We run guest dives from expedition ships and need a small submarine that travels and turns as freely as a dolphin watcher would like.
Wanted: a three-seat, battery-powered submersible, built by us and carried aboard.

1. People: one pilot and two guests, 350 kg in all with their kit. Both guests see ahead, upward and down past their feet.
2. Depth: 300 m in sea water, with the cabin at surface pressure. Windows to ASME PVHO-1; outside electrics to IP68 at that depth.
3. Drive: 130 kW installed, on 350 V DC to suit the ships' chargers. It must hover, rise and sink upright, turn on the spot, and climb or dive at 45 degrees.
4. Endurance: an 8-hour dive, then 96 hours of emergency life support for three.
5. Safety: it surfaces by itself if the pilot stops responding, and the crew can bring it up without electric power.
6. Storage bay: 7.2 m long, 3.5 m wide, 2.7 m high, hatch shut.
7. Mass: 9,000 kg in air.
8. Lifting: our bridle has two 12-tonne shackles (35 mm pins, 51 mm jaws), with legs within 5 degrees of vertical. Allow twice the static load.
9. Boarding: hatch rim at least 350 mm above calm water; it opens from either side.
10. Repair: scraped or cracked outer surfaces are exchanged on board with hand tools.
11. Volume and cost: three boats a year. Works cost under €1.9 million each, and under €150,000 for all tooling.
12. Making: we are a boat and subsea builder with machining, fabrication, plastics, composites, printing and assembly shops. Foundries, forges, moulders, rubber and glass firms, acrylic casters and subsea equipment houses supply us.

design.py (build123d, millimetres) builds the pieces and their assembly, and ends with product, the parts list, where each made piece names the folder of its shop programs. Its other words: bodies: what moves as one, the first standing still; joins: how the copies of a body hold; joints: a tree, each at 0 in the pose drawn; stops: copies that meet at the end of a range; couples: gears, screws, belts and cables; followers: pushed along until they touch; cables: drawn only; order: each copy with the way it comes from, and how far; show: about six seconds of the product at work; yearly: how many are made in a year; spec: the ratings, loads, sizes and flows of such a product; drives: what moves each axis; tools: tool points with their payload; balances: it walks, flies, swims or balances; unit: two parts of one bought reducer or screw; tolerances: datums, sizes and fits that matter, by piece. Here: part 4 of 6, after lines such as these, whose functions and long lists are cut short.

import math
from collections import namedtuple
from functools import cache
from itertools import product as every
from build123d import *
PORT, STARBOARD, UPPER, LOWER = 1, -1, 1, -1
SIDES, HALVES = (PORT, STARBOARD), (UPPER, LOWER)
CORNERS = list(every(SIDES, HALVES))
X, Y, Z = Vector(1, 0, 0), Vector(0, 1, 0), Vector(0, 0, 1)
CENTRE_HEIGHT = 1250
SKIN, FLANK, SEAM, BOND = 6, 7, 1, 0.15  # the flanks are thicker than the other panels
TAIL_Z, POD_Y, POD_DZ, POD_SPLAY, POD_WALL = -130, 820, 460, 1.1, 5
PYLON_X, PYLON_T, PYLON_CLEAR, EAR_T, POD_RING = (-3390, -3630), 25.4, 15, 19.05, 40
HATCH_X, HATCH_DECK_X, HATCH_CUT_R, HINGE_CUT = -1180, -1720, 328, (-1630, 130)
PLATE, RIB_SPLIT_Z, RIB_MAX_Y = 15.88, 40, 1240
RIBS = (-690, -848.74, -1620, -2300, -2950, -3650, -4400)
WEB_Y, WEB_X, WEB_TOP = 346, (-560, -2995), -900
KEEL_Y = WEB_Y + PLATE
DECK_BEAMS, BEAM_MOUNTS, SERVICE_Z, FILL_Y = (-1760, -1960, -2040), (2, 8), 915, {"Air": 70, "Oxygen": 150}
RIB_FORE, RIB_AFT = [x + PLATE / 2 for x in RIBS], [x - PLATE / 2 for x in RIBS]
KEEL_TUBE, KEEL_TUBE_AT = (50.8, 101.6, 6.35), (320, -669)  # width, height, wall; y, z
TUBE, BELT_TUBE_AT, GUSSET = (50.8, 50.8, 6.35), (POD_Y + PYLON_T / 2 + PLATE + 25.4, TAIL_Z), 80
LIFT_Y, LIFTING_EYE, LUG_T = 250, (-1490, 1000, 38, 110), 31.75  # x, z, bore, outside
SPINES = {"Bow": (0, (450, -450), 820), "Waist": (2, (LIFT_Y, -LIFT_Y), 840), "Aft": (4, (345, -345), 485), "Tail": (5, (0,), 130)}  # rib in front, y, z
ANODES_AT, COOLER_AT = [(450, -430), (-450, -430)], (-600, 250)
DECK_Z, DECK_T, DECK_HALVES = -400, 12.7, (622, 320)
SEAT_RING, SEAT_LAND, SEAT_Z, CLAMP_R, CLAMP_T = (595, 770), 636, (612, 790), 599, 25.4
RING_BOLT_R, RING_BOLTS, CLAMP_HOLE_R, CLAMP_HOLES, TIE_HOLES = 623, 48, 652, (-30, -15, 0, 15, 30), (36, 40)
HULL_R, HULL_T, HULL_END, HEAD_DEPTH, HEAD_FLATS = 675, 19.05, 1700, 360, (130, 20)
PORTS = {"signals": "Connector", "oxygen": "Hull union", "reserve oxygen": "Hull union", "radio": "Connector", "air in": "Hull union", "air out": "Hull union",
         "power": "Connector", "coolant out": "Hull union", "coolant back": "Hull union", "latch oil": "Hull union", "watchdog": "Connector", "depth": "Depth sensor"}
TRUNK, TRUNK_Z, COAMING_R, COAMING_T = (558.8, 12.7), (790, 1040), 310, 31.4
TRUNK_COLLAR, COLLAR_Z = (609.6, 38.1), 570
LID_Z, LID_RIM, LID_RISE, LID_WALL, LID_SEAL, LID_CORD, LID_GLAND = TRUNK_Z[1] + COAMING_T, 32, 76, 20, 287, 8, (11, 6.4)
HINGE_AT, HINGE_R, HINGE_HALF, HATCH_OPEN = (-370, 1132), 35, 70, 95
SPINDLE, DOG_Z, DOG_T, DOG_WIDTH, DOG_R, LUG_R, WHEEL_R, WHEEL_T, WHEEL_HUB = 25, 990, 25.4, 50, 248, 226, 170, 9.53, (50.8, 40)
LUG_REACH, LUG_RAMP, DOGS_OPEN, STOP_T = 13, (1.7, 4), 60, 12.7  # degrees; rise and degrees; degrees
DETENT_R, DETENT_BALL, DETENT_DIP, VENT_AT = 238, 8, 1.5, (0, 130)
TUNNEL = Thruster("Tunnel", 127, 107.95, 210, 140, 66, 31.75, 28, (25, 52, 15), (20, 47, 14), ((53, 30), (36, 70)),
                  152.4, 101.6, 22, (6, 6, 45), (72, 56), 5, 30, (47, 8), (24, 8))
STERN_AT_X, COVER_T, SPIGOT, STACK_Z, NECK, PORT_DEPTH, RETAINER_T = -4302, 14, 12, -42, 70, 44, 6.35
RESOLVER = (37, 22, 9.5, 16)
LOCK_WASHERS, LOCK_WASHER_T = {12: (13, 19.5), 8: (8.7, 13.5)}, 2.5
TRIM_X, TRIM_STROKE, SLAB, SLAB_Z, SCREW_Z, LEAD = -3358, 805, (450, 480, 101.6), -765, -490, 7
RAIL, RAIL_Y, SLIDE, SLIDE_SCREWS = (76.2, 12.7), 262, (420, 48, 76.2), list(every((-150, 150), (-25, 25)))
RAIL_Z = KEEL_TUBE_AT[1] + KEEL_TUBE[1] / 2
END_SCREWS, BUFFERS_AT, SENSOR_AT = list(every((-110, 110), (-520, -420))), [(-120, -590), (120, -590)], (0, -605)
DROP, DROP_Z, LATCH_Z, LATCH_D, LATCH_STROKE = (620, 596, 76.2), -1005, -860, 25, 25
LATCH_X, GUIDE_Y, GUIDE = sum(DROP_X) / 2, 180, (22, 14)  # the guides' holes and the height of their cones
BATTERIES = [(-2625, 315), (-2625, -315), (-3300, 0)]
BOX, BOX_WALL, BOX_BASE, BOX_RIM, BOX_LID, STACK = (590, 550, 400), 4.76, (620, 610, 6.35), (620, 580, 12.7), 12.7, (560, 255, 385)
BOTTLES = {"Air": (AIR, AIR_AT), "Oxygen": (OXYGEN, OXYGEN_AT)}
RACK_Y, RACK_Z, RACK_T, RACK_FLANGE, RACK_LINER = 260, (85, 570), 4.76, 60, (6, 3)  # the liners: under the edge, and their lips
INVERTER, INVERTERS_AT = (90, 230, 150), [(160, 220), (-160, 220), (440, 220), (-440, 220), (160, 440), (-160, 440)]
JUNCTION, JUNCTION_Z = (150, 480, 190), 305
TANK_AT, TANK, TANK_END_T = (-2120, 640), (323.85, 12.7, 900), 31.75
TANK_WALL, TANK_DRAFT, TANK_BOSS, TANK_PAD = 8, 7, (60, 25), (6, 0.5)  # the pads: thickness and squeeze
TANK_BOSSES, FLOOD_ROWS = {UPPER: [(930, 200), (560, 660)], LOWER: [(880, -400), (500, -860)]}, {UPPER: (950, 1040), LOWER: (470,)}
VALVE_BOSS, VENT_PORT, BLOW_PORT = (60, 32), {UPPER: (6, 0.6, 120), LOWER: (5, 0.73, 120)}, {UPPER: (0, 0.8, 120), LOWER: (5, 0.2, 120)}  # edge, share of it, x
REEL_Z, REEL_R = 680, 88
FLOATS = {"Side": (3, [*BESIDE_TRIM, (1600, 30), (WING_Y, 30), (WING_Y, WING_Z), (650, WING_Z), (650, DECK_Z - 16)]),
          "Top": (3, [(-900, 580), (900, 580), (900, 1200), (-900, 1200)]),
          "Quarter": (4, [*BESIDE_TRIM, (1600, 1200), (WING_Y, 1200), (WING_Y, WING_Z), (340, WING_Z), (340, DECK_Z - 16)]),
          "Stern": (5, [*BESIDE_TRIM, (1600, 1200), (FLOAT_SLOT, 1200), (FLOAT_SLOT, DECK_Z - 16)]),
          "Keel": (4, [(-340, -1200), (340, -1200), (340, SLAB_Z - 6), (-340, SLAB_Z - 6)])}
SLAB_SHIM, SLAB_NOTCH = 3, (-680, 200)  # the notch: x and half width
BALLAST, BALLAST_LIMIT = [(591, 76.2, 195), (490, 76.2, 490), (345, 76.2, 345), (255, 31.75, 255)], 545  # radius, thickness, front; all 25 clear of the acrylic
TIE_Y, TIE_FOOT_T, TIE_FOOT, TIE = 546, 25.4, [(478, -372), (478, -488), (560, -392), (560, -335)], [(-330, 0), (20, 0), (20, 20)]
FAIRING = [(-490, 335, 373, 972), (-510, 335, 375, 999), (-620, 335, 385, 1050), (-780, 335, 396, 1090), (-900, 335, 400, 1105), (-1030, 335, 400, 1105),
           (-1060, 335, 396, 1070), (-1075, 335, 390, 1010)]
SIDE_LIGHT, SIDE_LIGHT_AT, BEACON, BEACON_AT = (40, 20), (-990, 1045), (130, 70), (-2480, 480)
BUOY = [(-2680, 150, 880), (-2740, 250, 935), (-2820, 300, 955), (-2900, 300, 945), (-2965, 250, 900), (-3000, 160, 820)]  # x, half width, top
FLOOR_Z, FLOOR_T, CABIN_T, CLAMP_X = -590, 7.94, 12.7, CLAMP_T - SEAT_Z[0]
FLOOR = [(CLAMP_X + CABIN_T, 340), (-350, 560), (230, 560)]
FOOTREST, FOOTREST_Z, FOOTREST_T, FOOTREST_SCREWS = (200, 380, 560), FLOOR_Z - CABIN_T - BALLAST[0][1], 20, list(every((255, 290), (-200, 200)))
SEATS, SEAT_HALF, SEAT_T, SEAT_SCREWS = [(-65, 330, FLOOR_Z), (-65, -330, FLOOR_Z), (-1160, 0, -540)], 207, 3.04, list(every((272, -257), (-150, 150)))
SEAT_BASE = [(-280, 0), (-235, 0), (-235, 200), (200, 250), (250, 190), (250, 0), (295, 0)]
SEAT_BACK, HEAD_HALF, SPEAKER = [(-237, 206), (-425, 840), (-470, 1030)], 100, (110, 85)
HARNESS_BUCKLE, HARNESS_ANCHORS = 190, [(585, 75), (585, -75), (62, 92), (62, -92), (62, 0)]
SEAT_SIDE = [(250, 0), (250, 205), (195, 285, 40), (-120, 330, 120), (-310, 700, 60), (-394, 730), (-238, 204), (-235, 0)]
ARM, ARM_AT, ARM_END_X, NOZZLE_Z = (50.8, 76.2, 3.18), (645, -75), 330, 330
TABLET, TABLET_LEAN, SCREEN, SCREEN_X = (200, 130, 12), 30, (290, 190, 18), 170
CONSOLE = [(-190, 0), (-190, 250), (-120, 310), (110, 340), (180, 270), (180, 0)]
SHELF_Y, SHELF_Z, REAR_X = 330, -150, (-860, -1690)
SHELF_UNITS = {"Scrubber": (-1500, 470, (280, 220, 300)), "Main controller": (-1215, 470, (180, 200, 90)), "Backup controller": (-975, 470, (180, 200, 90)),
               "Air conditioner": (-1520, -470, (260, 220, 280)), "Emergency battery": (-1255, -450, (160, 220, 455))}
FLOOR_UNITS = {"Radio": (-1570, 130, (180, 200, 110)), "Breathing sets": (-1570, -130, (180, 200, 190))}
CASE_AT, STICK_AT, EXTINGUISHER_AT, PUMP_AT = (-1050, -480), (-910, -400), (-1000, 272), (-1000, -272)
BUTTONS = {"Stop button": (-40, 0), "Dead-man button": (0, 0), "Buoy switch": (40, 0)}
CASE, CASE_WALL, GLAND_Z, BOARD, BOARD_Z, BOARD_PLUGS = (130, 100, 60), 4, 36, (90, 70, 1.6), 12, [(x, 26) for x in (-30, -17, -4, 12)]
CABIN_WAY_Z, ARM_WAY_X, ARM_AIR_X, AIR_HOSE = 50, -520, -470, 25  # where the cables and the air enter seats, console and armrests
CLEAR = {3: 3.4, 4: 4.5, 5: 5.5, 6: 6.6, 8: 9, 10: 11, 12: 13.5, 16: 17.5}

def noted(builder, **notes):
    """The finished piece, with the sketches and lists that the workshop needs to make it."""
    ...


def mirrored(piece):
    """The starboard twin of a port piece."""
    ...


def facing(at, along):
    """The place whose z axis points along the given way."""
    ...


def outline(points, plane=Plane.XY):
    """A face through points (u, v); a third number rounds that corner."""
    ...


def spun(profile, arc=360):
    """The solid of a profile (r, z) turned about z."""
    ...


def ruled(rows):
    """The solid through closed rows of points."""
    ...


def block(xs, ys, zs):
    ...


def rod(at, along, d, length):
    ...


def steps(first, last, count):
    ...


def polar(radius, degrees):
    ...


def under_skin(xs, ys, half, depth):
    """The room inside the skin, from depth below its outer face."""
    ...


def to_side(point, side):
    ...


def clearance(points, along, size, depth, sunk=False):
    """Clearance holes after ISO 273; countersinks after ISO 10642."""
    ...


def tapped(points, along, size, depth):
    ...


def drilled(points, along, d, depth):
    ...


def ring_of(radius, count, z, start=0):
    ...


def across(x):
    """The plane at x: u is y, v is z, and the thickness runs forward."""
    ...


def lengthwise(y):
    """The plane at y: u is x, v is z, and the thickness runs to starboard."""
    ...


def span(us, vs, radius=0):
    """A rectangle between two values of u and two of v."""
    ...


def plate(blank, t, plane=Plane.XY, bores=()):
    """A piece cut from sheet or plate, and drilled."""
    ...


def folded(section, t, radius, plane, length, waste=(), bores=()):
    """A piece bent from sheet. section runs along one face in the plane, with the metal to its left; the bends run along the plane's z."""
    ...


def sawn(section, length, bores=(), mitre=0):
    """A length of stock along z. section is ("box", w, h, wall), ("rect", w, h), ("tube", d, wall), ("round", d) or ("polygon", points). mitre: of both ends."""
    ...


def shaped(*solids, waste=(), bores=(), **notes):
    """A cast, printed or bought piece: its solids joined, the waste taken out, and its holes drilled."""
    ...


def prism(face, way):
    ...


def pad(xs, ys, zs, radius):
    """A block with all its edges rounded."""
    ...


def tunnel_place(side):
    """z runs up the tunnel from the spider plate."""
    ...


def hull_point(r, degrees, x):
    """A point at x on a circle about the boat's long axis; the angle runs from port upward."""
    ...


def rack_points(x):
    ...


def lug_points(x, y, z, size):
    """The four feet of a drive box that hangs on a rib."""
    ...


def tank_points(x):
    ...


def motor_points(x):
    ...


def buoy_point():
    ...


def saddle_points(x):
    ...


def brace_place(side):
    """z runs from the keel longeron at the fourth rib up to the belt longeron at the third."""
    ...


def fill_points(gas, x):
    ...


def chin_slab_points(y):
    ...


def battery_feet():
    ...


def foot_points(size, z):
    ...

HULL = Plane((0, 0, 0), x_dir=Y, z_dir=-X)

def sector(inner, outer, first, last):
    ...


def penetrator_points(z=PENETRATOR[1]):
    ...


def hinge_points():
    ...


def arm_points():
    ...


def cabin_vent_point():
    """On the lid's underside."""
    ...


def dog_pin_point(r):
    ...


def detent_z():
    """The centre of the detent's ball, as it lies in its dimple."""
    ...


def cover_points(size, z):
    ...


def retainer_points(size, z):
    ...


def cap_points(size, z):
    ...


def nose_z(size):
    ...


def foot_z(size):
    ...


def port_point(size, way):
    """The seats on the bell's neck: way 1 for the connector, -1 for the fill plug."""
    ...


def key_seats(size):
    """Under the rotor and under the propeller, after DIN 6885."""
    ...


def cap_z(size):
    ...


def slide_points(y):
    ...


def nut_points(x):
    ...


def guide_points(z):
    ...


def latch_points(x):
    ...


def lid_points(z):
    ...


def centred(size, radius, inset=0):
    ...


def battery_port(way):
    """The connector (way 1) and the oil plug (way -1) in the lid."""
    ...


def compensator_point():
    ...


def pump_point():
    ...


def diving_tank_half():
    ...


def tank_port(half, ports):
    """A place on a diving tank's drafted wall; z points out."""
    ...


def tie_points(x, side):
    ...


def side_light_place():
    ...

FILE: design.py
def make_hatch_fairing(side):
    foot = 930
    rows = [[(x, y0, foot), (x, y1, foot), (x, y1, top - 30), (x, y1 - 8, top - 10), (x, y1 - 24, top), (x, y0 + 6, top), (x, y0, top - 8)] for x, y0, y1, top in FAIRING]
    seat = side_light_place().origin
    piece = shaped(ruled(rows), waste=[under_skin((FAIRING[0][0], FAIRING[-1][0]), FAIRING[4][1:3], UPPER, -BOND), rod(seat, Y, SIDE_LIGHT[0] + 0.3, 40), rod(seat, -Y, 8, 60)])
    return piece if side == PORT else mirrored(piece)


def make_buoy():
    """The marker buoy: a foam float that lies on the after deck, and comes cut to shape"""
    def row(x, half, top):
        return [(x, half * math.cos(a), 740 + (top - 740) * math.sin(a) ** 0.6 if 0 < a < 3.1 else 740) for a in steps(0, math.pi, 16)]

    head = buoy_point() + Z * 85
    return shaped(ruled([row(*one) for one in BUOY]), waste=[under_skin((BUOY[0][0], BUOY[-1][0]), (-320, 320), UPPER, -BOND), rod(head, Z, 18, 80), rod(head, -Z, CLEAR[8], 80)])


def make_release_bolt():
    """An M8 bolt whose neck burns through on command."""
    return spun([(0, -100), (4, -100, 0.6), (4, 0), (7.5, 0), (7.5, 18, 1), (0, 18)])


# ======================================================================================================
# Cabin
# ======================================================================================================
def bracket_points(x):
    return [hull_point(CLAMP_HOLE_R, a - 90, x) for a in CLAMP_HOLES[::4]]


def make_floor_bracket():
    """The floor and its ballast bear on the bolted ring through it."""
    return plate(sector(625, 682, -124, -56), CABIN_T, across(CLAMP_X), clearance(bracket_points(CLAMP_X), X, 10, CABIN_T))


def footrest_points():
    return [Vector(*at, FOOTREST_Z) for at in FOOTREST_SCREWS]


def console_points(z):
    return [Vector(x, 0, z) for x in (CONSOLE[0][0] - 16, CONSOLE[-1][0] + 16)]


def seat_points(seat):
    return [Vector(seat) + Vector(*at) for at in SEAT_SCREWS]


def make_cabin_floor():
    points = seat_points(SEATS[0]) + seat_points(SEATS[1]) + console_points(FLOOR_Z)
    blank = outline([(x, side * y, 30) for side, rows in ((STARBOARD, FLOOR), (PORT, FLOOR[::-1])) for x, y in rows])
    return plate(blank, CABIN_T, Plane.XY.offset(FLOOR_Z - CABIN_T), tapped(points, -Z, 8, CABIN_T + 3))


def make_footrest():
    aft, half, radius = FOOTREST
    with BuildSketch() as blank:
        Circle(radius)
        add(span((aft, radius + 10), (-half, half)), mode=Mode.INTERSECT)
        fillet(blank.vertices(), 30)
    return plate(blank, FOOTREST_T, Plane.XY.offset(FOOTREST_Z), clearance(footrest_points(), Z, 6, FOOTREST_T))


def speaker_point():
    return Vector(SEAT_BASE[-2][0] + SEAT_T, 0, SPEAKER[1])


def make_seat_base():
    bores = clearance([(*at, 0) for at in SEAT_SCREWS], Z, 8, SEAT_T) + drilled([speaker_point()], -X, CLEAR[16], SEAT_T + 1)
    bores += drilled([(SEAT_BASE[1][0] - SEAT_T, 0, CABIN_WAY_Z)], X, 12, SEAT_T + 1)
    return folded(SEAT_BASE, SEAT_T, 4, lengthwise(SEAT_HALF), 2 * SEAT_HALF, bores=bores)


def back_plane(k):
    """On the front of the seat's back (0) or head (1): x runs up it, and z forward."""
    a, b = [Vector(x, 0, z) for x, z in SEAT_BACK[k:k + 2]]
    return Plane(a, x_dir=b - a, z_dir=Y.cross(b - a))


def anchor_points(z):
    return [Vector(*at, z) for at in HARNESS_ANCHORS]


def make_seat_back():
    back, length = back_plane(0), math.dist(*SEAT_BACK[:2])
    corners = [prism(back.offset(90) * outline([(length - 120, side * SEAT_HALF), (length - 30, side * HEAD_HALF), (length + 400, side * HEAD_HALF), (length + 400, side * SEAT_HALF)]), -back.z_dir * 120)
               for side in SIDES]
    return folded(SEAT_BACK, SEAT_T, 4, lengthwise(SEAT_HALF), 2 * SEAT_HALF, corners, clearance(map(back.from_local_coords, anchor_points(0)), -back.z_dir, 8, SEAT_T))


def make_seat_side():
    return plate(outline(SEAT_SIDE), SEAT_T, lengthwise(SEAT_T / 2))


def pan_plane():
    a, b = [Vector(x, 0, z) for x, z in SEAT_BASE[2:4]]
    return Plane(a, x_dir=b - a, z_dir=(b - a).cross(Y)).offset(SEAT_T)


def quilt(start, end, count, half):
    """A pleated cushion between two bolsters; z = 0 is its back."""
    xs = steps(start, end, count)
    pleats = [pad((a, b), (55 - half, half - 55), (10, 50), 12) for a, b in zip(xs, xs[1:])]
    return [block((start + 8, end - 8), (8 - half, half - 8), (0, 30)), *pleats, *(pad((start, end), (side * (half - 62), side * half), (6, 78), 24) for side in SIDES)]


def make_seat_cushion():
    return shaped(*quilt(70, 436, 3, SEAT_HALF - 4))


def make_back_cushion():
    return shaped(*quilt(100, 545, 4, SEAT_HALF - 4))


def make_head_cushion():
    return shaped(block((18, 180), (12 - HEAD_HALF, HEAD_HALF - 12), (0, 20)), pad((10, 190), (-HEAD_HALF, HEAD_HALF), (5, 65), 24))


def make_harness():
    """Five straps and their buckle, as they lie on the back cushion. Their steel end tabs are bolted to the seat's back."""
    buckle = Vector(HARNESS_BUCKLE, 0, 0)

    def strap(way):
        drop, end = way.length - 20, way.length + 18
        side = outline([(0, 50), (drop - 3, 50), (drop - 3, 0), (end, 0), (end, 3), (drop, 3), (drop, 53), (0, 53)], lengthwise(23))
        return Plane(buckle, x_dir=way, z_dir=Z) * prism(side, -Y * 46)

    return shaped(*(strap(at - buckle) for at in anchor_points(0)), rod(buckle + Z * 50, Z, 70, 16), bores=clearance(anchor_points(3), -Z, 8, 3))


def make_speaker():
    return spun([(0, -22), (8, -22, 0.6), (8, 0), (SPEAKER[0] / 2, 0), (SPEAKER[0] / 2, 28, 6), (SPEAKER[0] / 2 - 12, 28), (14, 18), (0, 22)])


def make_console():
    half, wall = SEATS[0][1] - SEAT_HALF - SEAT_T - 12, 4
    body = prism(outline([(x, z, *[25] * (z > 0)) for x, z in CONSOLE], lengthwise(half)), -Y * 2 * half)
    room = prism(outline([(x - math.copysign(wall + 2, x), z - 2 * wall - 6 * (z > 0)) for x, z in CONSOLE], lengthwise(half - wall)), -Y * 2 * (half - wall))
    tabs = block((CONSOLE[0][0] - 30, CONSOLE[-1][0] + 30), (-30, 30), (0, 8))
    ways = [rod((CONSOLE[0][0] - 1, 0, CABIN_WAY_Z), X, 30, 10), rod(console_top().offset(1).origin, -console_top().z_dir, 30, 24)]
    return shaped(body, tabs, waste=[room, *ways], bores=clearance(console_points(8), -Z, 8, 8))


def console_top():
    a, b = [Vector(x, 0, z) for x, z in CONSOLE[2:4]]
    return Plane((a + b) / 2, x_dir=b - a, z_dir=(b - a).cross(Y))


def make_hand_controller():
    sticks = [spun([(0, 20), (7, 20), (7, 48), (14, 50), (14, 60, 3), (0, 60)]).translate((0, side * 50, 0)) for side in SIDES]
    return shaped(pad((-55, 55), (-90, 90), (0, 34), 12), *sticks)


def arm_foot_points(x, side):
    return [hull_point(CLAMP_HOLE_R, 90 - side * (90 - a), x) for a in CLAMP_HOLES[1:3]]


def make_arm_foot():
    """Symmetrical about its middle, on the y axis."""
    reach = (CLAMP_HOLES[2] - CLAMP_HOLES[1]) / 2
    return plate(sector(622, 682, -reach - 2.5, reach + 2.5), CABIN_T, across(CLAMP_X), clearance([hull_point(CLAMP_HOLE_R, way * reach, CLAMP_X) for way in SIDES], X, 10, CABIN_T))


def make_armrest():
    """It is the duct to its nozzles too. x runs across the boat, z forward."""
    length = ARM_END_X - CLAMP_X - CABIN_T
    nozzles = [bore for side in SIDES for bore in drilled([(side * ARM[0] / 2, 0, NOZZLE_Z)], X * -side, 30, ARM[2] + 1)]
    return sawn(("box", *ARM), length, nozzles + drilled([(0, -ARM[1] / 2, ARM_WAY_X - CLAMP_X - CABIN_T)], Y, 14, ARM[2] + 1)
                 + drilled([(0, -ARM[1] / 2, ARM_AIR_X - CLAMP_X - CABIN_T)], Y, AIR_HOSE + 0.5, ARM[2] + 1))


def make_air_nozzle():
    return spun([(9, -12), (14.9, -12), (14.9, 0.1), (34, 0.1), (34, 6, 2), (26, 10), (20, 24), (12, 28), (9, 28)])


def make_tablet_stand():
    """Plugs the armrest's end, and leans the screen away from the seat, which it faces; z runs forward."""
    (w, h, wall), (rise, run) = ARM, polar(100, TABLET_LEAN)
    plug = prism(Plane.XY.offset(-40) * centred((w - 2 * wall - 0.3, h - 2 * wall - 0.3), wall), Z * 40)
    return shaped(plug, prism(outline([(-h / 2, 0), (h / 2, 0), (h / 2 + rise, run), (h / 2 + rise - 6, run + 12), (-h / 2 + 20, 30)], across(-w / 2)), X * w), waste=[rod(Z * -41, Z, 14, 100)])


def tablet_place(side):
    """On the tablet's back; z points at the seat."""
    rise, run = polar(1, TABLET_LEAN)
    return Plane((ARM_END_X + 0.1 + run * 75, side * ARM_AT[0], ARM_AT[1] + ARM[1] / 2 + rise * 75), x_dir=Y, z_dir=(-rise, 0, run)).offset(0.1)


def make_tablet(size=TABLET):
    return shaped(prism(centred(size, 12), Z * size[2]), waste=[prism(Plane.XY.offset(size[2] - 0.6) * centred(size, 3, 10), Z)])


def make_screen():
    """On its foot; y is up."""
    return shaped(Pos(0, SCREEN[1] / 2 + 20) * make_tablet(SCREEN), block((-40, 40), (0, 8), (-18, 18)), block((-25, 25), (0, 120), (-14, 1)))


def foot_pair(z):
    return [Vector(way * 68, 0, z) for way in SIDES]


def make_rear_floor():
    half = math.sqrt((HULL_R - HULL_T) ** 2 - (SEATS[2][2] - FLOOR_T) ** 2) - 0.2
    return plate(span(REAR_X, (-half, half)), FLOOR_T, Plane.XY.offset(SEATS[2][2] - FLOOR_T), tapped(seat_points(SEATS[2]), -Z, 8, FLOOR_T + 3)
                 + tapped([at + Vector(unit) for unit in (EXTINGUISHER_AT, PUMP_AT) for at in foot_pair(SEATS[2][2])], -Z, 6, FLOOR_T + 3)
                 + tapped([at for unit in FLOOR_UNITS.values() for at in unit_points(*unit, SEATS[2][2])], -Z, 6, FLOOR_T + 3))


def unit_points(x, y, size, z):
    return [Vector(x + way * (size[0] / 2 + 11), y, z) for way in SIDES]


def make_shelf(side):
    outer = math.sqrt((HULL_R - HULL_T) ** 2 - (SHELF_Z - FLOOR_T) ** 2) - 0.2
    units = [*SHELF_UNITS.values(), (*CASE_AT, CASE)]
    bores = tapped([at for x, y, size in units if y * side > 0 for at in unit_points(x, y, size, SHELF_Z)], -Z, 6, FLOOR_T + 3)
    bores += tapped([(*STICK_AT, SHELF_Z)], -Z, 16, FLOOR_T + 4) * (side == STARBOARD)
    return plate(span(REAR_X, (side * SHELF_Y, side * outer)), FLOOR_T, Plane.XY.offset(SHELF_Z - FLOOR_T), bores)


def make_shelf_unit(name):
    size = {**SHELF_UNITS, **FLOOR_UNITS}[name][2]
    x, y, z = size[0] / 2, size[1] / 2, size[2]
    louvres = [block((25 - x, x - 25), (v - 4, v + 4), (z - 3, z + 1)) for v in steps(30 - y, y - 30, 6)]
    return shaped(pad((-x, x), (-y, y), (0, z), 8), block((-x - 22, x + 22), (-25, 25), (0, 4)), waste=louvres, bores=clearance(unit_points(0, 0, size, 4), -Z, 6, 4))


def make_joystick():
    return spun([(0, -12), (8, -12, 0.6), (8, 0), (32, 0), (32, 30, 5), (12, 50), (12, 70), (20, 85), (18, 160, 8), (0, 160)])


def make_extinguisher():
    """In its bracket."""
    return shaped(spun([(0, 3), (55, 3, 8), (55, 300), (20, 345), (20, 390), (0, 390)]), block((-80, 80), (-25, 25), (0, 4)), bores=clearance(foot_pair(4), -Z, 6, 4))


def make_hand_pump():
    """With its reservoir and its lever."""
    return shaped(pad((-45, 45), (-40, 40), (0, 120), 8), rod(Z * 110, Z, 20, 230), rod(Z * 260, Z, 32, 110), block((-80, 80), (-25, 25), (0, 4)), bores=clearance(foot_pair(4), -Z, 6, 4))


def board_points(z):
    return [Vector(dx * (BOARD[0] / 2 - 5), dy * (BOARD[1] / 2 - 5), z) for dx, dy in CORNERS]


def case_points(z):
    return [Vector(dx * (CASE[0] / 2 - 7), dy * (CASE[1] / 2 - 7), z) for dx, dy in CORNERS]


def make_control_case():
    high = CASE[2]
    with BuildPart() as part:
        extrude(centred(CASE, 7), high)
        extrude(Plane.XY.offset(CASE_WALL) * centred(CASE, 3, CASE_WALL), high, mode=Mode.SUBTRACT)
        add([block((way * (CASE[0] / 2 - 1), way * (CASE[0] / 2 + 22)), (-15, 15), (0, CASE_WALL)) for way in SIDES])
        add([rod(at, Z, 10, high) for at in case_points(0)] + [rod(at, Z, 8, BOARD_Z) for at in board_points(0)])
        add([rod(at, -Z, 2.8, 13) for at in case_points(high)] + [rod(at, -Z, 2.3, 10) for at in board_points(BOARD_Z)], mode=Mode.SUBTRACT)
        add([rod(at, -Z, CLEAR[6], CASE_WALL) for at in unit_points(0, 0, CASE, CASE_WALL)] + [rod((0, 0, GLAND_Z), -Y, 12.3, CASE[1])], mode=Mode.SUBTRACT)
    return noted(part)


def make_control_lid():
    with BuildSketch() as blank:
        add(centred(CASE, 7))
        with Locations(*case_points(0)):
            Circle(2, mode=Mode.SUBTRACT)
        with Locations(*BUTTONS.values()):
            Circle(8.1, mode=Mode.SUBTRACT)
    return plate(blank, 3.04, Plane.XY.offset(CASE[2]))


def make_button():
    """A mushroom button for a 16 mm hole."""
    return spun([(0, -22), (8, -22, 0.6), (8, 0), (11, 0), (11, 8), (7, 8), (7, 13), (16, 13), (16, 20, 4), (0, 20)])


def make_watchdog_board():
    with BuildPart() as part:
        with BuildSketch():
            Rectangle(*BOARD[:2])
            with Locations(*board_points(0)):
                Circle(1.6, mode=Mode.SUBTRACT)
        extrude(amount=BOARD[2])
    return part.part


# ======================================================================================================
# Standard parts. Screws are stainless A4-70, and are set with locking compound
# ======================================================================================================
HEADS = {5: (8.5, 4), 6: (10, 5), 8: (13, 6), 10: (16, 8), 12: (18, 10), 16: (24, 14)}  # diameter, key


def with_socket(profile, top, key, depth):
    with BuildPart() as part:
        add(spun(profile))
        with BuildSketch(Plane.XY.offset(top)):
            RegularPolygon(key / 2, 6, major_radius=False)
        extrude(amount=-depth, mode=Mode.SUBTRACT)
    return part.part


@cache
def make_cap_screw(d, length):
    head, key = HEADS[d]
    return with_socket([(0, -length), (d / 2, -length, 0.6), (d / 2, 0), (head / 2, 0), (head / 2, d, d / 10), (0, d)], d, key, 0.55 * d)


@cache
def make_sunk_screw(d, length):
    return with_socket([(0, -length), (d / 2, -length, 0.6), (d / 2, -0.62 * d), (1.12 * d, 0), (0, 0)], 0, HEADS[d][1] - 1, 0.4 * d)


@cache
def make_tapping_screw(d, length):
    head = round(1.89 * d, 1)
    return spun([(0, -length), (0.1 * d, -length), (d / 2, 0.8 * d - length), (d / 2, 0), (head / 2, 0), (head / 2, round(0.83 * d, 1), 0.8), (0, round(0.83 * d, 1))])


def make_nut(d, flats, high):
    with BuildPart() as part:
        with BuildSketch():
            RegularPolygon(flats / 2, 6, major_radius=False)
            Circle(d / 2, mode=Mode.SUBTRACT)
        extrude(amount=high)
    return part.part


def make_lock_nut():
    return shaped(make_nut(8, 13, 6.8), spun([(4, 6.8), (6.1, 6.8), (5.2, 9.2), (4, 9.2)]))


def make_dowel(d, length):
    return spun([(0, 0), (d / 2, 0, d / 10), (d / 2, length, d / 10), (0, length)])


# ======================================================================================================
# Where each copy goes, and in which order
# ======================================================================================================
WORLD, HERE = Pos(0, 0, CENTRE_HEIGHT), Location()
PLACES, BODIES, JOINS, JOINTS, DRIVES = {}, {"frame": []}, [], [], []


def moves_over(at, lift, stations):
    """From a point: the lift, and then a move to each station (axis, coordinate)."""
    moves = [lift]
    for axis, value in stations:
        moves.append(axis * (value - sum(moves, at).dot(axis)))
    return [move for move in moves if move.length > 1]


def listed(vector):
    return [round(value, 4) + 0.0 for value in vector]

class Bench:
    """Takes copies in the order of assembly. Places and moves are given in the bench's frame; the moves lead from a copy's place outward."""

    def __init__(self, frame=HERE, body=None):
        self.frame, self.body, self.steps = WORLD * frame, body, []

    def point(self, at):
        return listed((self.frame * Pos(Vector(at))).position)

    def way(self, move):
        return listed((self.frame * Pos(move)).position - self.frame.position)

    def place(self, name, at=HERE, body=None, **joins):
        PLACES.setdefault(name, []).append(self.frame * at)
        copy = f"{name}-{len(PLACES[name])}"
        if body or self.body:
            BODIES.setdefault(body or self.body, []).append(copy)
        JOINS.extend([copy, other, kind] for kind, others in joins.items() for other in ([others] if isinstance(others, str) else others))
        return copy

    def step(self, copies, *moves, **words):
        if moves:
            words.update({"from": self.way(moves[0].normalized()), "travel": round(moves[0].length, 1)}, **({"path": list(map(self.way, moves))} if moves[1:] else {}))
        self.steps.append({"put": list(copies), **words})

    def put(self, name, at=HERE, *moves, **more):
        copy = self.place(name, at, **more)
        self.step([copy], *moves)
        return copy

    def screws(self, size, length, points, along, kind="Cap screw", body=None, via=None):
        """Screws that are driven along the given way, with their heads bearing at the points. via: they come singly, over these (axis, coordinate) stations."""
        name, lift = f"{kind} M{size}x{length}" if isinstance(size, int) else f"{kind} {size}x{length}", -along * (length + 5)
        if via is None:
            return self.step([self.place(name, facing(at, -along), body) for at in points], lift)
        for at in map(Vector, points):
            self.put(name, facing(at, -along), *moves_over(at, lift, via(at) if callable(via) else via), body=body)

    def take(self, other, *moves, **words):
        """Fits what was built on another bench."""
        name = other.steps[0]["put"][0].lstrip("@").lower() + " group"
        self.steps.append({"group": name, "steps": other.steps})
        self.step(["@" + name], *moves, **words)

    def joint(self, name, kind, at, axis, on="frame", **words):
        JOINTS.append({"name": name, "type": kind, "on": on, "moves": name, "at": self.point(at), "axis": self.way(axis), **words})


def corner_name(side, half=0):
    return {UPPER: "upper ", LOWER: "lower ", 0: ""}[half] + ("port" if side == PORT else "starboard")


def level(half):
    return "Upper" if half == UPPER else "Lower"


def rib_name(k, half):
    return "Stern rib" if k == 6 else f"{level(half)} rib {k + 1}"


def rib(k, half=LOWER):
    return rib_name(k, half) + "-1"


def along_x(x, y, z):
    return across(x).location * Pos(y, z)


def turned_about(x):
    """Half a turn about the upright through x."""
    return Pos(2 * x, 0, 0) * Rot(0, 0, 180)


def rolled_about(z):
    """Half a turn about the fore-and-aft line at height z."""
    return Pos(0, 0, 2 * z) * Rot(180, 0, 0)


def weld_hull():
    bench, hull, trunk_at = Bench(), HULL.location, Pos(HATCH_X, 0, 0)
    lower = bench.put("Lower shell", hull)
    upper = bench.put("Upper shell", hull, Z * 800, weld=lower)
    bench.put("Rear floor", HERE, X * 900, weld=lower)
    for side in SIDES:
        bench.put(f"Shelf {corner_name(side)}", HERE, X * 900, weld=lower)
    bench.put("Hull flange", hull, X * 100, weld=[lower, upper])
    head = bench.put("Hull head", hull, -X * 100, weld=[lower, upper])
    bench.put("Penetrator", penetrator_place(), -X * 100, weld=head)
    collar = bench.put("Trunk collar", trunk_at * Pos(0, 0, COLLAR_Z), Z * 250, weld=upper)
    saddle = bench.put("Saddle", HERE, Z * 600, weld=upper)
    for side in SIDES:
        bench.put("Lifting lug", Pos(0, side * LIFT_Y, 0), Z * 400, weld=[upper, collar, saddle])
    trunk = bench.put("Trunk", trunk_at * Pos(0, 0, TRUNK_Z[0]), Z * 300, weld=collar)
    for angle in (0, 120, 240):
        bench.put("Dog lug", trunk_at * Rot(0, 0, angle), Z * 100, weld=trunk)
    for at in (HERE, Pos(0, -DOG_WIDTH - STOP_T, 0) * Rot(0, 0, 120 + DOGS_OPEN)):
        bench.put("Dog stop", trunk_at * at, Z * 100, weld=trunk)
    bench.put("Coaming", trunk_at, Z * 100, weld=trunk)
    return bench


def penetrator_place():
    return HULL.location * Pos(0, 0, HULL_END + HEAD_DEPTH - 38)


def weld_frame(boat):
    """Every seam is welded before anything else goes in."""
    keels = [boat.place("Keel longeron", along_x(RIB_FORE[6], side * KEEL_TUBE_AT[0], KEEL_TUBE_AT[1])) for side in SIDES]
    belts = [boat.place("Belt longeron", along_x(RIB_FORE[5], side * BELT_TUBE_AT[0], BELT_TUBE_AT[1])) for side in SIDES]
    boat.step(keels + belts)
    for k in (2, 1, 0, 3, 4, 5, 6):
        if k == 4:
            for side, keel in zip(SIDES, keels):
                boat.put("Trim rail", along_x(RIB_FORE[6], side * (RAIL_Y + RAIL[0] / 2), RAIL_Z + RAIL[1] / 2), Z * 900, weld=keel)
        boat.put(rib_name(k, LOWER), HERE, X * (1200 if k < 3 else -2300), weld=keels * (k > 0) + belts * (k < 6))
    for side, belt in zip(SIDES, belts):
        boat.put("Web", Pos(0, (side - 1) * (WEB_Y + PLATE / 2), 0), -Z * 400, weld=[rib(k) for k in range(5)])
        boat.put("Pylon bracket", Pos(0, side * (POD_Y + (PYLON_T + PLATE) / 2) - PLATE / 2, TAIL_Z), Z * 600, weld=[belt, rib(4), rib(5)])
        boat.put("Gusset", Pos(0, side * (BELT_TUBE_AT[0] + (TUBE[0] + GUSSET) / 2), 0), Y * side * 500, weld=[belt, rib(4), rib(5)])
        boat.put("Waist brace", brace_place(side).location, Y * side * 1000, weld=[rib(2), rib(3)])
        boat.put("Spider", tunnel_place(side) * (HERE if side == PORT else rolled_about(-PLATE / 2)), Y * side * 500, weld=[rib(2), rib(3)])
    for k, name in ((3, "Fore battery deck"), (4, "Aft battery deck")):
        boat.put(name, HERE, Z * 600, weld=[rib(k), rib(k + 1)])
    boat.put("Latch beam", Pos(LATCH_X, 0, 0), -Z * 600, weld=keels)
    upper = boat.put("Tail channel", HERE, -X * 100, weld=rib(6))
    boat.put("Tail channel", rolled_about(TAIL_Z), -Z * 200, weld=[rib(6), upper])
    boat.take(weld_hull(), X * 1600)
    for k in range(6):
        boat.put(rib_name(k, UPPER), HERE, Z * 1200, weld=rib(k))
    for name, (k, ys, z) in SPINES.items():
        for y in ys:
            boat.put(f"{name} spine", along_x(RIB_FORE[k + 1], y, z), Z * 700, weld=[rib(k, UPPER), rib(k + 1, UPPER)])
    for k in range(len(DECK_BEAMS)):
        boat.put(f"Deck beam {k + 1}", HERE, Z * 300, weld=["Waist spine-1", "Waist spine-2"])
    tank = Bench()
    shell = tank.put("Tank shell", facing((TANK_AT[0], -TANK[2] / 2, TANK_AT[1]), Y))
    for side in SIDES:
        tank.put("Tank end", Pos(0, (side - 1) * (TANK[2] + TANK_END_T) / 2, 0), Y * side * 50, weld=[shell, rib(3, UPPER)])
    boat.take(tank, Y * 1600)
    boat.screws(16, 40, saddle_points(RIB_AFT[2]), X)


FROM_BOW = [(Y, 0), (X, 0)]


def through_ring(at):
    """The way of a screw from the dome's floor out through the seat ring."""
    return [(X, 300 if at.X > 0 else -500), (Z, -100 if at.X > 0 else -300), (Y, 0), (X, -1200)]


def fit_rear_cabin(boat):
    for name, at in penetrator_points(0).items():
        if PORTS[name] == "Hull union":
            boat.put("Hull valve", penetrator_place() * facing(at, -Z), X * 1500)
    for name, (x, y, size) in FLOOR_UNITS.items():
        boat.put(name, Pos(x, y, SEATS[2][2]), Z * 5, X * 1400)
        boat.screws(6, 12, unit_points(x, y, size, SEATS[2][2] + 4), -Z, via=FROM_BOW)
    for name, (x, y, size) in SHELF_UNITS.items():
        boat.put(name, Pos(x, y, SHELF_Z), X * 1400)
        boat.screws(6, 12, unit_points(x, y, size, SHELF_Z + 4), -Z, via=FROM_BOW)
    box = Bench(Pos(*CASE_AT, SHELF_Z))
    box.put("Control case")
    box.put("Watchdog board", Pos(0, 0, BOARD_Z), Z * 70)
    box.screws(2.9, 9.5, board_points(BOARD_Z + BOARD[2]), -Z, "Tapping screw")
    lid = Bench(Pos(*CASE_AT, SHELF_Z))
    lid.put("Control lid")
    for name, at in BUTTONS.items():
        lid.put(name, Pos(*at, CASE[2] + 3.04), Z * 30)
        lid.put("Nut M16", facing((*at, CASE[2]), -Z), -Z * 30)
    box.take(lid, Z * 40)
    box.screws(3.5, 13, case_points(CASE[2] + 3.04), -Z, "Tapping screw")
    boat.take(box, X * 900)
    boat.screws(6, 12, unit_points(*CASE_AT, CASE, SHELF_Z + CASE_WALL), -Z, via=FROM_BOW)
    boat.put("Joystick", Pos(*STICK_AT, SHELF_Z), Z * 20, X * 600)
    fit_seat(boat, SEATS[2], lambda at: [(Y, math.copysign(260, at.Y)), (X, 0)], X * 1500)
    for name, unit in (("Extinguisher", EXTINGUISHER_AT), ("Hand pump", PUMP_AT)):
        boat.put(name, Pos(*unit, SEATS[2][2]), Z * 5, X * 900)
        boat.screws(6, 12, [at + Vector(unit) for at in foot_pair(SEATS[2][2] + 4)], -Z, via=[(Y, math.copysign(345, unit[1])), (X, 0)])


def fit_seat(cabin, at, via, *moves):
    bench = Bench(Pos(at))
    base = bench.put("Seat base")
    sides = [bench.put("Seat side", Pos(0, side * (SEAT_HALF + SEAT_T / 2), 0), Y * side * 50, weld=base) for side in SIDES]
    back = bench.put("Seat back", HERE, -X * 300, weld=sides)
    if at[1]:
        bench.put("Seat block", HERE, -Z * 200, weld=sides)
    bench.put("Speaker", facing(speaker_point(), X), X * 60)
    bench.put("Nut M16", facing(speaker_point() - X * SEAT_T, -X), -X * 30, -Z * 200)
    bench.put("Seat cushion", pan_plane().location, Z * 200, glue=base)
    bench.put("Back cushion", back_plane(0).location, back_plane(0).z_dir * 500, glue=back)
    bench.put("Head cushion", back_plane(1).location, back_plane(1).z_dir * 200, glue=back)
    bench.put("Harness", back_plane(0).location, back_plane(0).z_dir * 500)
    bench.screws(8, 16, [back_plane(0).from_local_coords(at) for at in anchor_points(3)], -back_plane(0).z_dir)
    bench.step([bench.place("Lock nut M8", facing(back_plane(0).from_local_coords(at), -back_plane(0).z_dir)) for at in anchor_points(-SEAT_T)], back_plane(0).z_dir * -20)
    cabin.take(bench, *moves)
    cabin.screws(8, 12, [point + Z * SEAT_T for point in seat_points(at)], -Z, via=via)


def fit_armrest(cabin, side):
    bench, start = Bench(), CLAMP_X + CABIN_T
    tube_at = along_x(start, side * ARM_AT[0], ARM_AT[1])
    foot = bench.put("Armrest foot", Rot(90 - side * (90 - sum(CLAMP_HOLES[1:3]) / 2), 0, 0))
    tube = bench.put("Armrest", tube_at, X * 50, weld=foot)
    for way in SIDES:
        bench.put("Air nozzle", tube_at * facing((way * ARM[0] / 2, 0, NOZZLE_Z), X * way), Y * way * 40, glue=tube)
    stand = bench.put("Tablet stand", tube_at * Pos(0, 0, ARM_END_X - start + 0.1), X * 60, glue=tube)
    bench.put("Tablet", tablet_place(side).location, tablet_place(side).z_dir * 60, glue=stand)
    if side == STARBOARD:
        bench.put("Screen", Plane((SCREEN_X, side * ARM_AT[0], ARM_AT[1] + ARM[1] / 2 + 0.1), x_dir=-X, z_dir=Y).location, Y * side * 150, glue=tube)
    cabin.take(bench, X * 15, Y * side * -330, -X * 1400)
    cabin.screws(10, 25, arm_foot_points(start, side), -X, via=[(Y, 0), (X, -1200)])


def build_bow():
    """The dome on its seat ring, furnished through the ring."""
    bench, hull = Bench(), HULL.location
    bench.put("Dome", hull)
    strip = bench.place("Clamp cord", hull)
    bench.step([strip], in_place="wound")
    for angle in (0, 90, 180, 270):
        bench.put("Clamp segment", Rot(angle, 0, 0) * hull, X * 32, -hull_point(180, angle, 0), -X * 300, glue=strip)
    bench.put("Seat gasket", hull, -X * 60)
    bench.put("Dome seal", hull, -X * 60)
    bench.put("Seat ring", hull, -X * 200)
    bench.screws(12, 200, [HULL.from_local_coords(at) for at in ring_of(RING_BOLT_R, RING_BOLTS, SEAT_Z[1], 180 / RING_BOLTS)], X)
    for side in SIDES:
        fit_armrest(bench, side)
    floor = Bench()
    stack = [floor.put("Cabin floor")]
    for k in range(len(BALLAST)):
        stack.append(floor.put(f"Ballast plate {k + 1}", HERE, -Z * 50, weld=stack[-1]))
    floor.put("Floor bracket", HERE, -X * 30, weld=stack[:2])
    for side, at in zip(SIDES, (HERE, turned_about(CLAMP_X + TIE_FOOT_T / 2))):
        tie = floor.put("Floor tie", Pos(0, side * (TIE_Y + CABIN_T / 2), 0), Z * 50, weld=stack[0])
        floor.put("Tie foot", at, -X * 30, weld=tie)
    floor.put("Footrest", HERE, X * 350)
    floor.screws(6, 30, [at + Z * FOOTREST_T for at in footrest_points()], -Z)
    bench.take(floor, Vector(5, 0, 475), -X * 1500)
    for side in SIDES:
        bench.screws(16, 50, tie_points(CLAMP_X + TIE_FOOT_T, side), -X, via=through_ring)
    bench.screws(10, 25, bracket_points(CLAMP_X + CABIN_T), -X, via=through_ring(X))
    for at in SEATS[:2]:
        fit_seat(bench, at, through_ring, Vector(0, -math.copysign(238, at[1]), 88), -X * 1200)
    console = Bench(Pos(0, 0, FLOOR_Z))
    body = console.put("Console")
    console.put("Hand controller", console_top().offset(0.1).location, Z * 60, glue=body)
    bench.take(console, Z * 450, -X * 1200)
    bench.screws(8, 16, console_points(FLOOR_Z + 8), -Z, via=through_ring)
    return bench


def fit_hatch(boat):
    at, top, under = Pos(HATCH_X, 0, 0), LID_Z + LID_RISE, DOG_Z - WHEEL_HUB[1]
    spindle = Bench(at, "dogs")
    shaft = spindle.put("Spindle")
    spindle.put("Handwheel", Pos(0, 0, top + 14), Z * 30, weld=shaft)
    spindle.put("Spindle seal", Pos(0, 0, top - 18), -Z * 140)
    arms = Bench(at, "dogs")
    dogs = arms.put("Dogs")
    hub = arms.put("Wheel hub", Pos(0, 0, under), -Z * 30, weld=dogs)
    arms.put("Handwheel", Pos(0, 0, under - WHEEL_T), -Z * 30, weld=hub)
    lid = Bench(at, "hatch")
    cover = lid.put("Lid")
    lid.put("Lid seal", HERE, -Z * 30, glue=cover)
    lid.put("Cabin vent", facing(cabin_vent_point(), -Z), -Z * 90)
    lid.take(spindle, Z * 160)
    lid.take(arms, -Z * 40)
    lid.put("Dowel 8x70", facing(dog_pin_point(36), X), -X * 90, body="dogs", press=[dogs, shaft])
    boat.take(lid, Z * 250, turn={"at": lid.point(Z * top), "axis": [0, 0, 1], "angle": DOGS_OPEN})
    boat.step([boat.place("Hinge foot", at), boat.place("Hinge leaf", at, "hatch")], Z * 100)
    boat.screws(10, 30, [point + Vector(HATCH_X, 0, 12) for point in hinge_points()], -Z)
    boat.screws(8, 25, [point + Vector(HATCH_X, 0, 16) for point in arm_points()], -Z, body="hatch")
    plunger = [boat.place("Detent", at * Pos(DETENT_R, 0, DOG_Z + DOG_T + 0.3)), boat.place("Detent ball", at * Pos(DETENT_R, 0, detent_z()), "detent")]
    boat.step(plunger, Z * 20, Vector(-50, 70, 0), -Z * 750, X * 900)
    lid.joint("hatch", "hinge", (HINGE_AT[0], 0, HINGE_AT[1]), -Y, range=[0, HATCH_OPEN], after={"dogs": DOGS_OPEN}, holds_by=["Hinge foot-1", "Hinge leaf-1"])
    lid.joint("dogs", "hinge", Z * top, Z, "hatch", range=[0, DOGS_OPEN], holds_by=[plunger[1], dogs])
    lid.joint("detent", "slide", (DETENT_R, 0, detent_z()), Z, range=[0, DETENT_DIP + 0.5])


def fit_trim(boat):
    screw_at, face = Plane((RIB_FORE[3], 0, SCREW_Z), x_dir=Y, z_dir=-X).location, RIB_AFT[6]
    boat.step([boat.place("Trim motor"), boat.place("Trim motor output", screw_at, "trim screw")], -Z * 800)
    boat.screws(8, 25, motor_points(RIB_FORE[3] + 12), -X, via=[])
    boat.put("Limit switch", facing((RIB_FORE[3], *SENSOR_AT), X), X * 60, -Z * 600)
    for at in BUFFERS_AT:
        boat.put("Rubber buffer", facing((RIB_AFT[3], *at), -X), -X * 20, -Z * 600)
    weight = Bench(Pos(TRIM_X, 0, 0), "trim")
    slab = weight.put("Lower slab")
    slab = weight.put("Upper slab", HERE, Z * 50, weld=slab)
    weight.put("Nut bracket", HERE, Z * 50, weld=slab)
    for side in SIDES:
        weight.put("Slide", Plane((-side * SLIDE[0] / 2, side * SLAB[1] / 2, RAIL_Z + RAIL[1] / 2), x_dir=Y * side, z_dir=X * side).location, Y * side * 50)
        weight.screws(8, 65, slide_points(side * (SLAB[1] / 2 + SLIDE[1] - 0.1)), Y * -side, "Sunk screw")
    weight.step([weight.place("Lead nut"), weight.place("Lead screw", Pos(-TRIM_X, 0, 0) * screw_at, "trim screw")], X * 1400)
    weight.screws(8, 30, nut_points(15), -X)
    boat.take(weight, -X * 2300)
    end = Bench()
    plate_copy = end.put("End plate")
    end.put("Screw bush", facing((face, 0, SCREW_Z), -X), X * 30, press=plate_copy)
    end.step([end.place("Rubber buffer", facing((face, *at), X)) for at in BUFFERS_AT], X * 20)
    end.put("Limit switch", facing((face - PLATE, *SENSOR_AT), -X), -X * 70)
    boat.take(end, -X * 100, -Z * 400)
    boat.screws(10, 30, [(face - PLATE, *at) for at in END_SCREWS], X)
    boat.joint("trim", "slide", (TRIM_X, 0, SCREW_Z), X, range=[-TRIM_STROKE, TRIM_STROKE])
    boat.joint("trim screw", "hinge", (TRIM_X, 0, SCREW_Z), X)
    DRIVES.append({"joint": "trim", "by": ["Trim motor-1", "Trim motor output-1"], "rated": 4000, "peak": 8000, "speed": 100, "brake": True})


def fit_drop_weight(boat):
    at = Pos(LATCH_X, 0, 0)
    boat.step([boat.place("Drop guide", at * facing(point, -Z), press="Latch beam-1") for point in guide_points(DROP_Z + DROP[2] + 0.2)], -Z * 200)
    weight = Bench(at, "drop weight")
    slab = weight.put("Drop weight")
    weight.put("Drop lug", HERE, Z * 50, weld=slab)
    boat.take(weight, -Z * 400)
    boat.step([boat.place("Latch cylinder", at), boat.place("Latch rod", at, "latch")], -X * 50, Z * 50, Y * 1400)
    boat.screws(8, 25, latch_points(LATCH_X - PLATE - 12), X, via=[])
    boat.joint("latch", "slide", (LATCH_X, 0, LATCH_Z), -X, range=[0, LATCH_STROKE])
    boat.joint("drop weight", "slide", (LATCH_X, 0, LATCH_Z), -Z, range=[0, 200], after={"latch": LATCH_STROKE}, comes_out=True, holds_by=["Latch rod-1", "Drop lug-1"])
    DRIVES.append({"joint": "latch", "by": ["Latch cylinder-1", "Latch rod-1"], "rated": 5000, "peak": 7000, "speed": 25})


def fit_battery(boat, x, y):
    bench = Bench(Pos(x, y, DECK_Z))
    base = bench.put("Battery base")
    walls = []
    for angle in (0, 180):
        walls.append(bench.put("Battery wall", Rot(0, 0, angle), Z * 450, weld=[base, *walls]))
    bench.put("Battery rim", HERE, Z * 50, weld=walls)
    for side in SIDES:
        bench.put("Cell stack", Pos(0, side * (STACK[1] / 2 + 4), BOX_BASE[2] + 0.1), Z * 450, glue=base)
    bench.put("Battery gasket", HERE, Z * 30)
    bench.put("Battery lid", HERE, Z * 30)
    bench.screws(6, 25, lid_points(battery_port(1).Z), -Z)
    bench.put("Power connector", Pos(battery_port(1)), Z * 30)
    bench.screws(10, 10, [battery_port(-1)], -Z)
    bench.put("Compensator", Pos(compensator_point()), Z * 30)
    boat.take(bench, *([Z * 440, Y * math.copysign(1800, y)] if y else [Z * 1300]))
    boat.screws(8, 16, [foot + Vector(x, y, DECK_Z + BOX_BASE[2]) for foot in battery_feet()], -Z, via=lambda at: [(Y, at.Y + math.copysign(24, at.Y - y)), (Z, 300)])


def fit_systems(boat):
    for x, y in BATTERIES:
        fit_battery(boat, x, y)
    for y, z in INVERTERS_AT:
        boat.put("Inverter", Pos(RIB_AFT[4], y, z) * Rot(0, 0, 180), -X * 110, -Y * y, Z * 900)
        boat.screws(8, 20, lug_points(RIB_AFT[4] - 8, y, z, INVERTER), X)
    boat.put("Junction box", Pos(RIB_FORE[5], 0, JUNCTION_Z), X * 15, Z * 900)
    boat.screws(8, 20, lug_points(RIB_FORE[5] + 8, 0, JUNCTION_Z, JUNCTION), -X)
    for side, at in zip(SIDES, (HERE, turned_about(sum(RIBS[3:5]) / 2))):
        boat.put("Bottle rack", at, Y * side * 1300)
    boat.screws(8, 20, rack_points(RIB_AFT[3] - 0.1 - RACK_T), X)
    boat.screws(8, 20, rack_points(RIB_FORE[4] + 0.1 + RACK_T), -X)
    for gas, (size, places) in BOTTLES.items():
        for x, z in places:
            racks = [Plane((x, side * RACK_Y, z), x_dir=Z, z_dir=Y * side) for side in SIDES]
            boat.step([boat.place(f"{gas} rack liner", rack.location) for rack in racks], in_place="wound")
            out = Y * bottle_side(gas, x)
            bottle = boat.put(f"{gas} bottle", facing((x, 0, z), out), Y * 1900)
            for rack in racks:
                boat.put(f"{gas} bottle strap", rack.offset(RACK_T + RACK_LINER[1] + 0.05).location, rack.z_dir * 1000, clamp=bottle)
            boat.put(f"{gas} reducer", facing(Vector(x, 0, z) + out * size[1] / 2, out), out * 900)
        for at in fill_points(gas, DECK_BEAMS[0] - PLATE / 2):
            boat.put(f"{gas} filling valve", facing(at, -X), -X * 30, Z * 300)
    boat.put("Charging socket", facing((DECK_BEAMS[0] - PLATE / 2, 0, SERVICE_Z), -X), -X * 30, Z * 300)
    for name, at in zip(("Transducer", "Aerial"), fill_points("Air", DECK_BEAMS[2] - PLATE / 2)):
        boat.put(name, facing(at, -X), -X * 20, Z * 300)
    reel_at = facing((RIB_FORE[4], 0, REEL_Z), X)
    reel = [boat.place("Reel axle", reel_at), boat.place("Line reel", reel_at, "reel")]
    boat.step(reel, X * 30, Z * 400)
    boat.joint("reel", "hinge", (RIB_FORE[4], 0, REEL_Z), X, holds_by=reel)
    boat.put("Ballast pump", facing(pump_point(), Y), Y * 700)
    boat.put("Flood valve", facing(to_side(pump_point(), STARBOARD), -Y), -Y * 700)
    for name, at in penetrator_points().items():
        boat.put(PORTS[name], penetrator_place() * Pos(at), -X * 60, Y * math.copysign(1500, at.X))
    boat.put("Sea cooler", Pos(RIB_FORE[3], *COOLER_AT), X * 15, -Y * 900)
    boat.screws(8, 20, lug_points(RIB_FORE[3] + 8, *COOLER_AT, INVERTER), -X)
    for y, z in ANODES_AT:
        boat.put("Anode", facing((RIB_FORE[3], y, z), X), X * 30, Z * 130, Y * math.copysign(1200, y))
    for side, half in CORNERS:
        fit_diving_tank(boat, side, half)
    for x, along in ((RIB_FORE[1], -X), (RIB_AFT[2], X)):
        boat.screws(10, 40, tank_points(x), along, via=lambda at: [(Y, math.copysign(1700, at.Y))])


def bottle_side(gas, x):
    """The last bottle of each gas has its valve to starboard, and a circuit of its own."""
    return STARBOARD if x == BOTTLES[gas][1][-1][0] else PORT


def diving_tank_place(side):
    return Pos(sum(RIBS[1:3]) / 2, 0, 0) * Rot(0, 0, 90 - 90 * side)


def fit_diving_tank(boat, side, half):
    tank, reach = Bench(diving_tank_place(side)), diving_tank_half()
    shell = tank.put(f"{level(half)} diving tank")
    for way, (y, z) in every(SIDES, TANK_BOSSES[half]):
        tank.put("Tank boss", facing((way * reach, y, z), X * way), X * way * 40, weld=shell)
        pad = diving_tank_place(side) * facing((way * (reach + TANK_BOSS[1]), y, z), X * way)
        boat.put("Tank pad", pad, X * -way * side * 40, glue=rib(1 if way == side else 2, half))
    for name, port in (("Vent valve", tank_port(half, VENT_PORT)), ("Blow valve", tank_port(half, BLOW_PORT))):
        tank.put("Valve boss", port.location, port.z_dir * 40, weld=shell)
        tank.put(name, port.offset(VALVE_BOSS[1]).location, port.z_dir * 40)
    boat.take(tank, Y * side * 1100)


def fit_floats(boat):
    for name, side in every(("Side", "Quarter", "Stern"), SIDES):
        k = FLOATS[name][0]
        boat.put(f"{name} float {corner_name(side)}", HERE, Y * side * 1400, glue=[rib(k), rib(k + 1)])
    boat.put("Top float", HERE, Z * 600, glue=[rib(3, UPPER), rib(4, UPPER)])
    boat.put("Keel float", HERE, -Z * 400, glue=[rib(4), rib(5)])
    for at in (HERE, rolled_about(TAIL_Z)):
        boat.put("Tail float", at, -X * 900, glue=["Tail channel-1", "Tail channel-2"])
    for k, half in enumerate(HALVES, 1):
        boat.put(f"{level(half)} cap float", HERE, Z * half * 100, glue=f"Tail channel-{k}")
    boat.put("Chin slab", HERE, -Z * 400)
    for side in SIDES:
        boat.put("Slab shim", Pos(0, side * (WEB_Y - SLAB_SHIM / 2), 0), -Z * 400)
        boat.screws(16, 45, chin_slab_points(side * KEEL_Y), Y * -side)


def build_thruster(size, frame, name, rated, rpm):
    """A thruster without its propeller, and the joint of its shaft."""
    def part(word):
        return f"{size.name} {word}"

    shaft, bench, back = Bench(frame, name), Bench(frame), SPIGOT - size.length
    spindle = shaft.put(part("shaft"))
    shaft.put(part("key"), Pos(key_seats(size)[0].floor, 0, key_seats(size)[0].z), X * 30)
    rotor = shaft.put(part("rotor"), HERE, -Z * size.length, glue=spindle)
    cone = bench.put(part("cone"))
    for z in (size.thrust[2] - SPIGOT, -SPIGOT):
        bench.step([bench.place(part("thrust bearing outer"), Pos(0, 0, z)), bench.place(part("thrust bearing inner"), Pos(0, 0, z), name, press=spindle)], -Z * 50)
    bench.put(part("retainer"), HERE, -Z * 20)
    bench.screws(5, 16, retainer_points(size, -SPIGOT - RETAINER_T), Z)
    bench.take(shaft, -Z * (nose_z(size) + size.hub[1] + 40))
    bench.put(part("shaft seal"), HERE, Z * (size.hub[1] + 30), press=cone)
    bench.put(part("sleeve"), HERE, Z * (nose_z(size) + size.hub[1]), body=name, glue=spindle)
    bench.put(part("key"), Pos(key_seats(size)[1].floor, 0, key_seats(size)[1].z), X * 30, body=name)
    bench.put(part("O-ring"), Pos(0, 0, -6), -Z * (size.length + 60))
    case = Bench(frame)
    housing = case.put(part("housing"))
    stator = case.put(part("stator"), HERE, -Z * size.length, glue=housing)
    bench.take(case, -Z * (size.length + 60))
    bench.screws(size.screw, 25, cover_points(size, COVER_T), -Z)
    end, tail = Bench(frame), Pos(0, 0, back - size.tail[2])
    bell = end.put(part("bell"))
    end.put(part("O-ring"), Pos(0, 0, 6 - size.length), Z * 20)
    end.step([end.place(part("tail bearing outer"), tail), end.place(part("tail bearing inner"), tail, name, press=spindle)], Z * 30)
    bench.take(end, -Z * 70)
    bench.screws(size.screw, 25, cover_points(size, foot_z(size)), Z, "Sunk screw")
    resolver = tail * Pos(0, 0, -3 - RESOLVER[3])
    bench.step([bench.place("Resolver stator", resolver, glue=bell), bench.place("Resolver rotor", resolver, name, glue=spindle)], -Z * 80)
    bench.put(part("bladder"), HERE, -Z * 20)
    bench.put(part("end cap"), HERE, -Z * 30)
    bench.screws(5, 20, cap_points(size, cap_z(size) - 8), Z)
    bench.joint(name, "hinge", (0, 0, 0), Z)
    DRIVES.append({"joint": name, "by": [stator, rotor], "rated": rated, "peak": 1.5 * rated, "speed": 6 * rpm})
    return bench


def on_boat(boat, frame):
    """A bench in another frame whose steps are the boat's own."""
    bench = Bench(frame)
    bench.steps = boat.steps
    return bench


def mount_thruster(bench, size, name, rated, rpm, *way_out):
    bench.take(build_thruster(size, WORLD.inverse() * bench.frame, name, rated, rpm), Z * 700)
    bench.screws(size.screw, 25, foot_points(size, -size.length), -Z)
    bench.put("Power connector", facing(port_point(size, 1), X), X * 20, *way_out)
    bench.put("Sunk screw M10x16", facing(port_point(size, -1) + X * 0.1, -X), -X * 21, *way_out)


def fit_propeller(bench, size, name, piece):
    bench.put(piece, HERE, Z * 400, body=name)
    bench.put(f"{size.name} spinner", HERE, Z * 100, body=name)
    floor = nose_z(size) + size.hub[1] + 16
    bench.put(f"{size.name} lock washer", Pos(0, 0, floor), Z * 70, body=name)
    bench.screws(size.spinner[1], 35, [Z * (floor + LOCK_WASHER_T)], -Z, body=name)


def tunnel_thruster_place(side):
    return tunnel_place(side) * Pos(0, 0, -foot_z(TUNNEL)) * Rot(0, 0, -90 * side)


def stern_thruster_place(side, half):
    return Plane((STERN_AT_X, side * POD_Y, TAIL_Z + half * POD_DZ), x_dir=Y * side, z_dir=-X).location
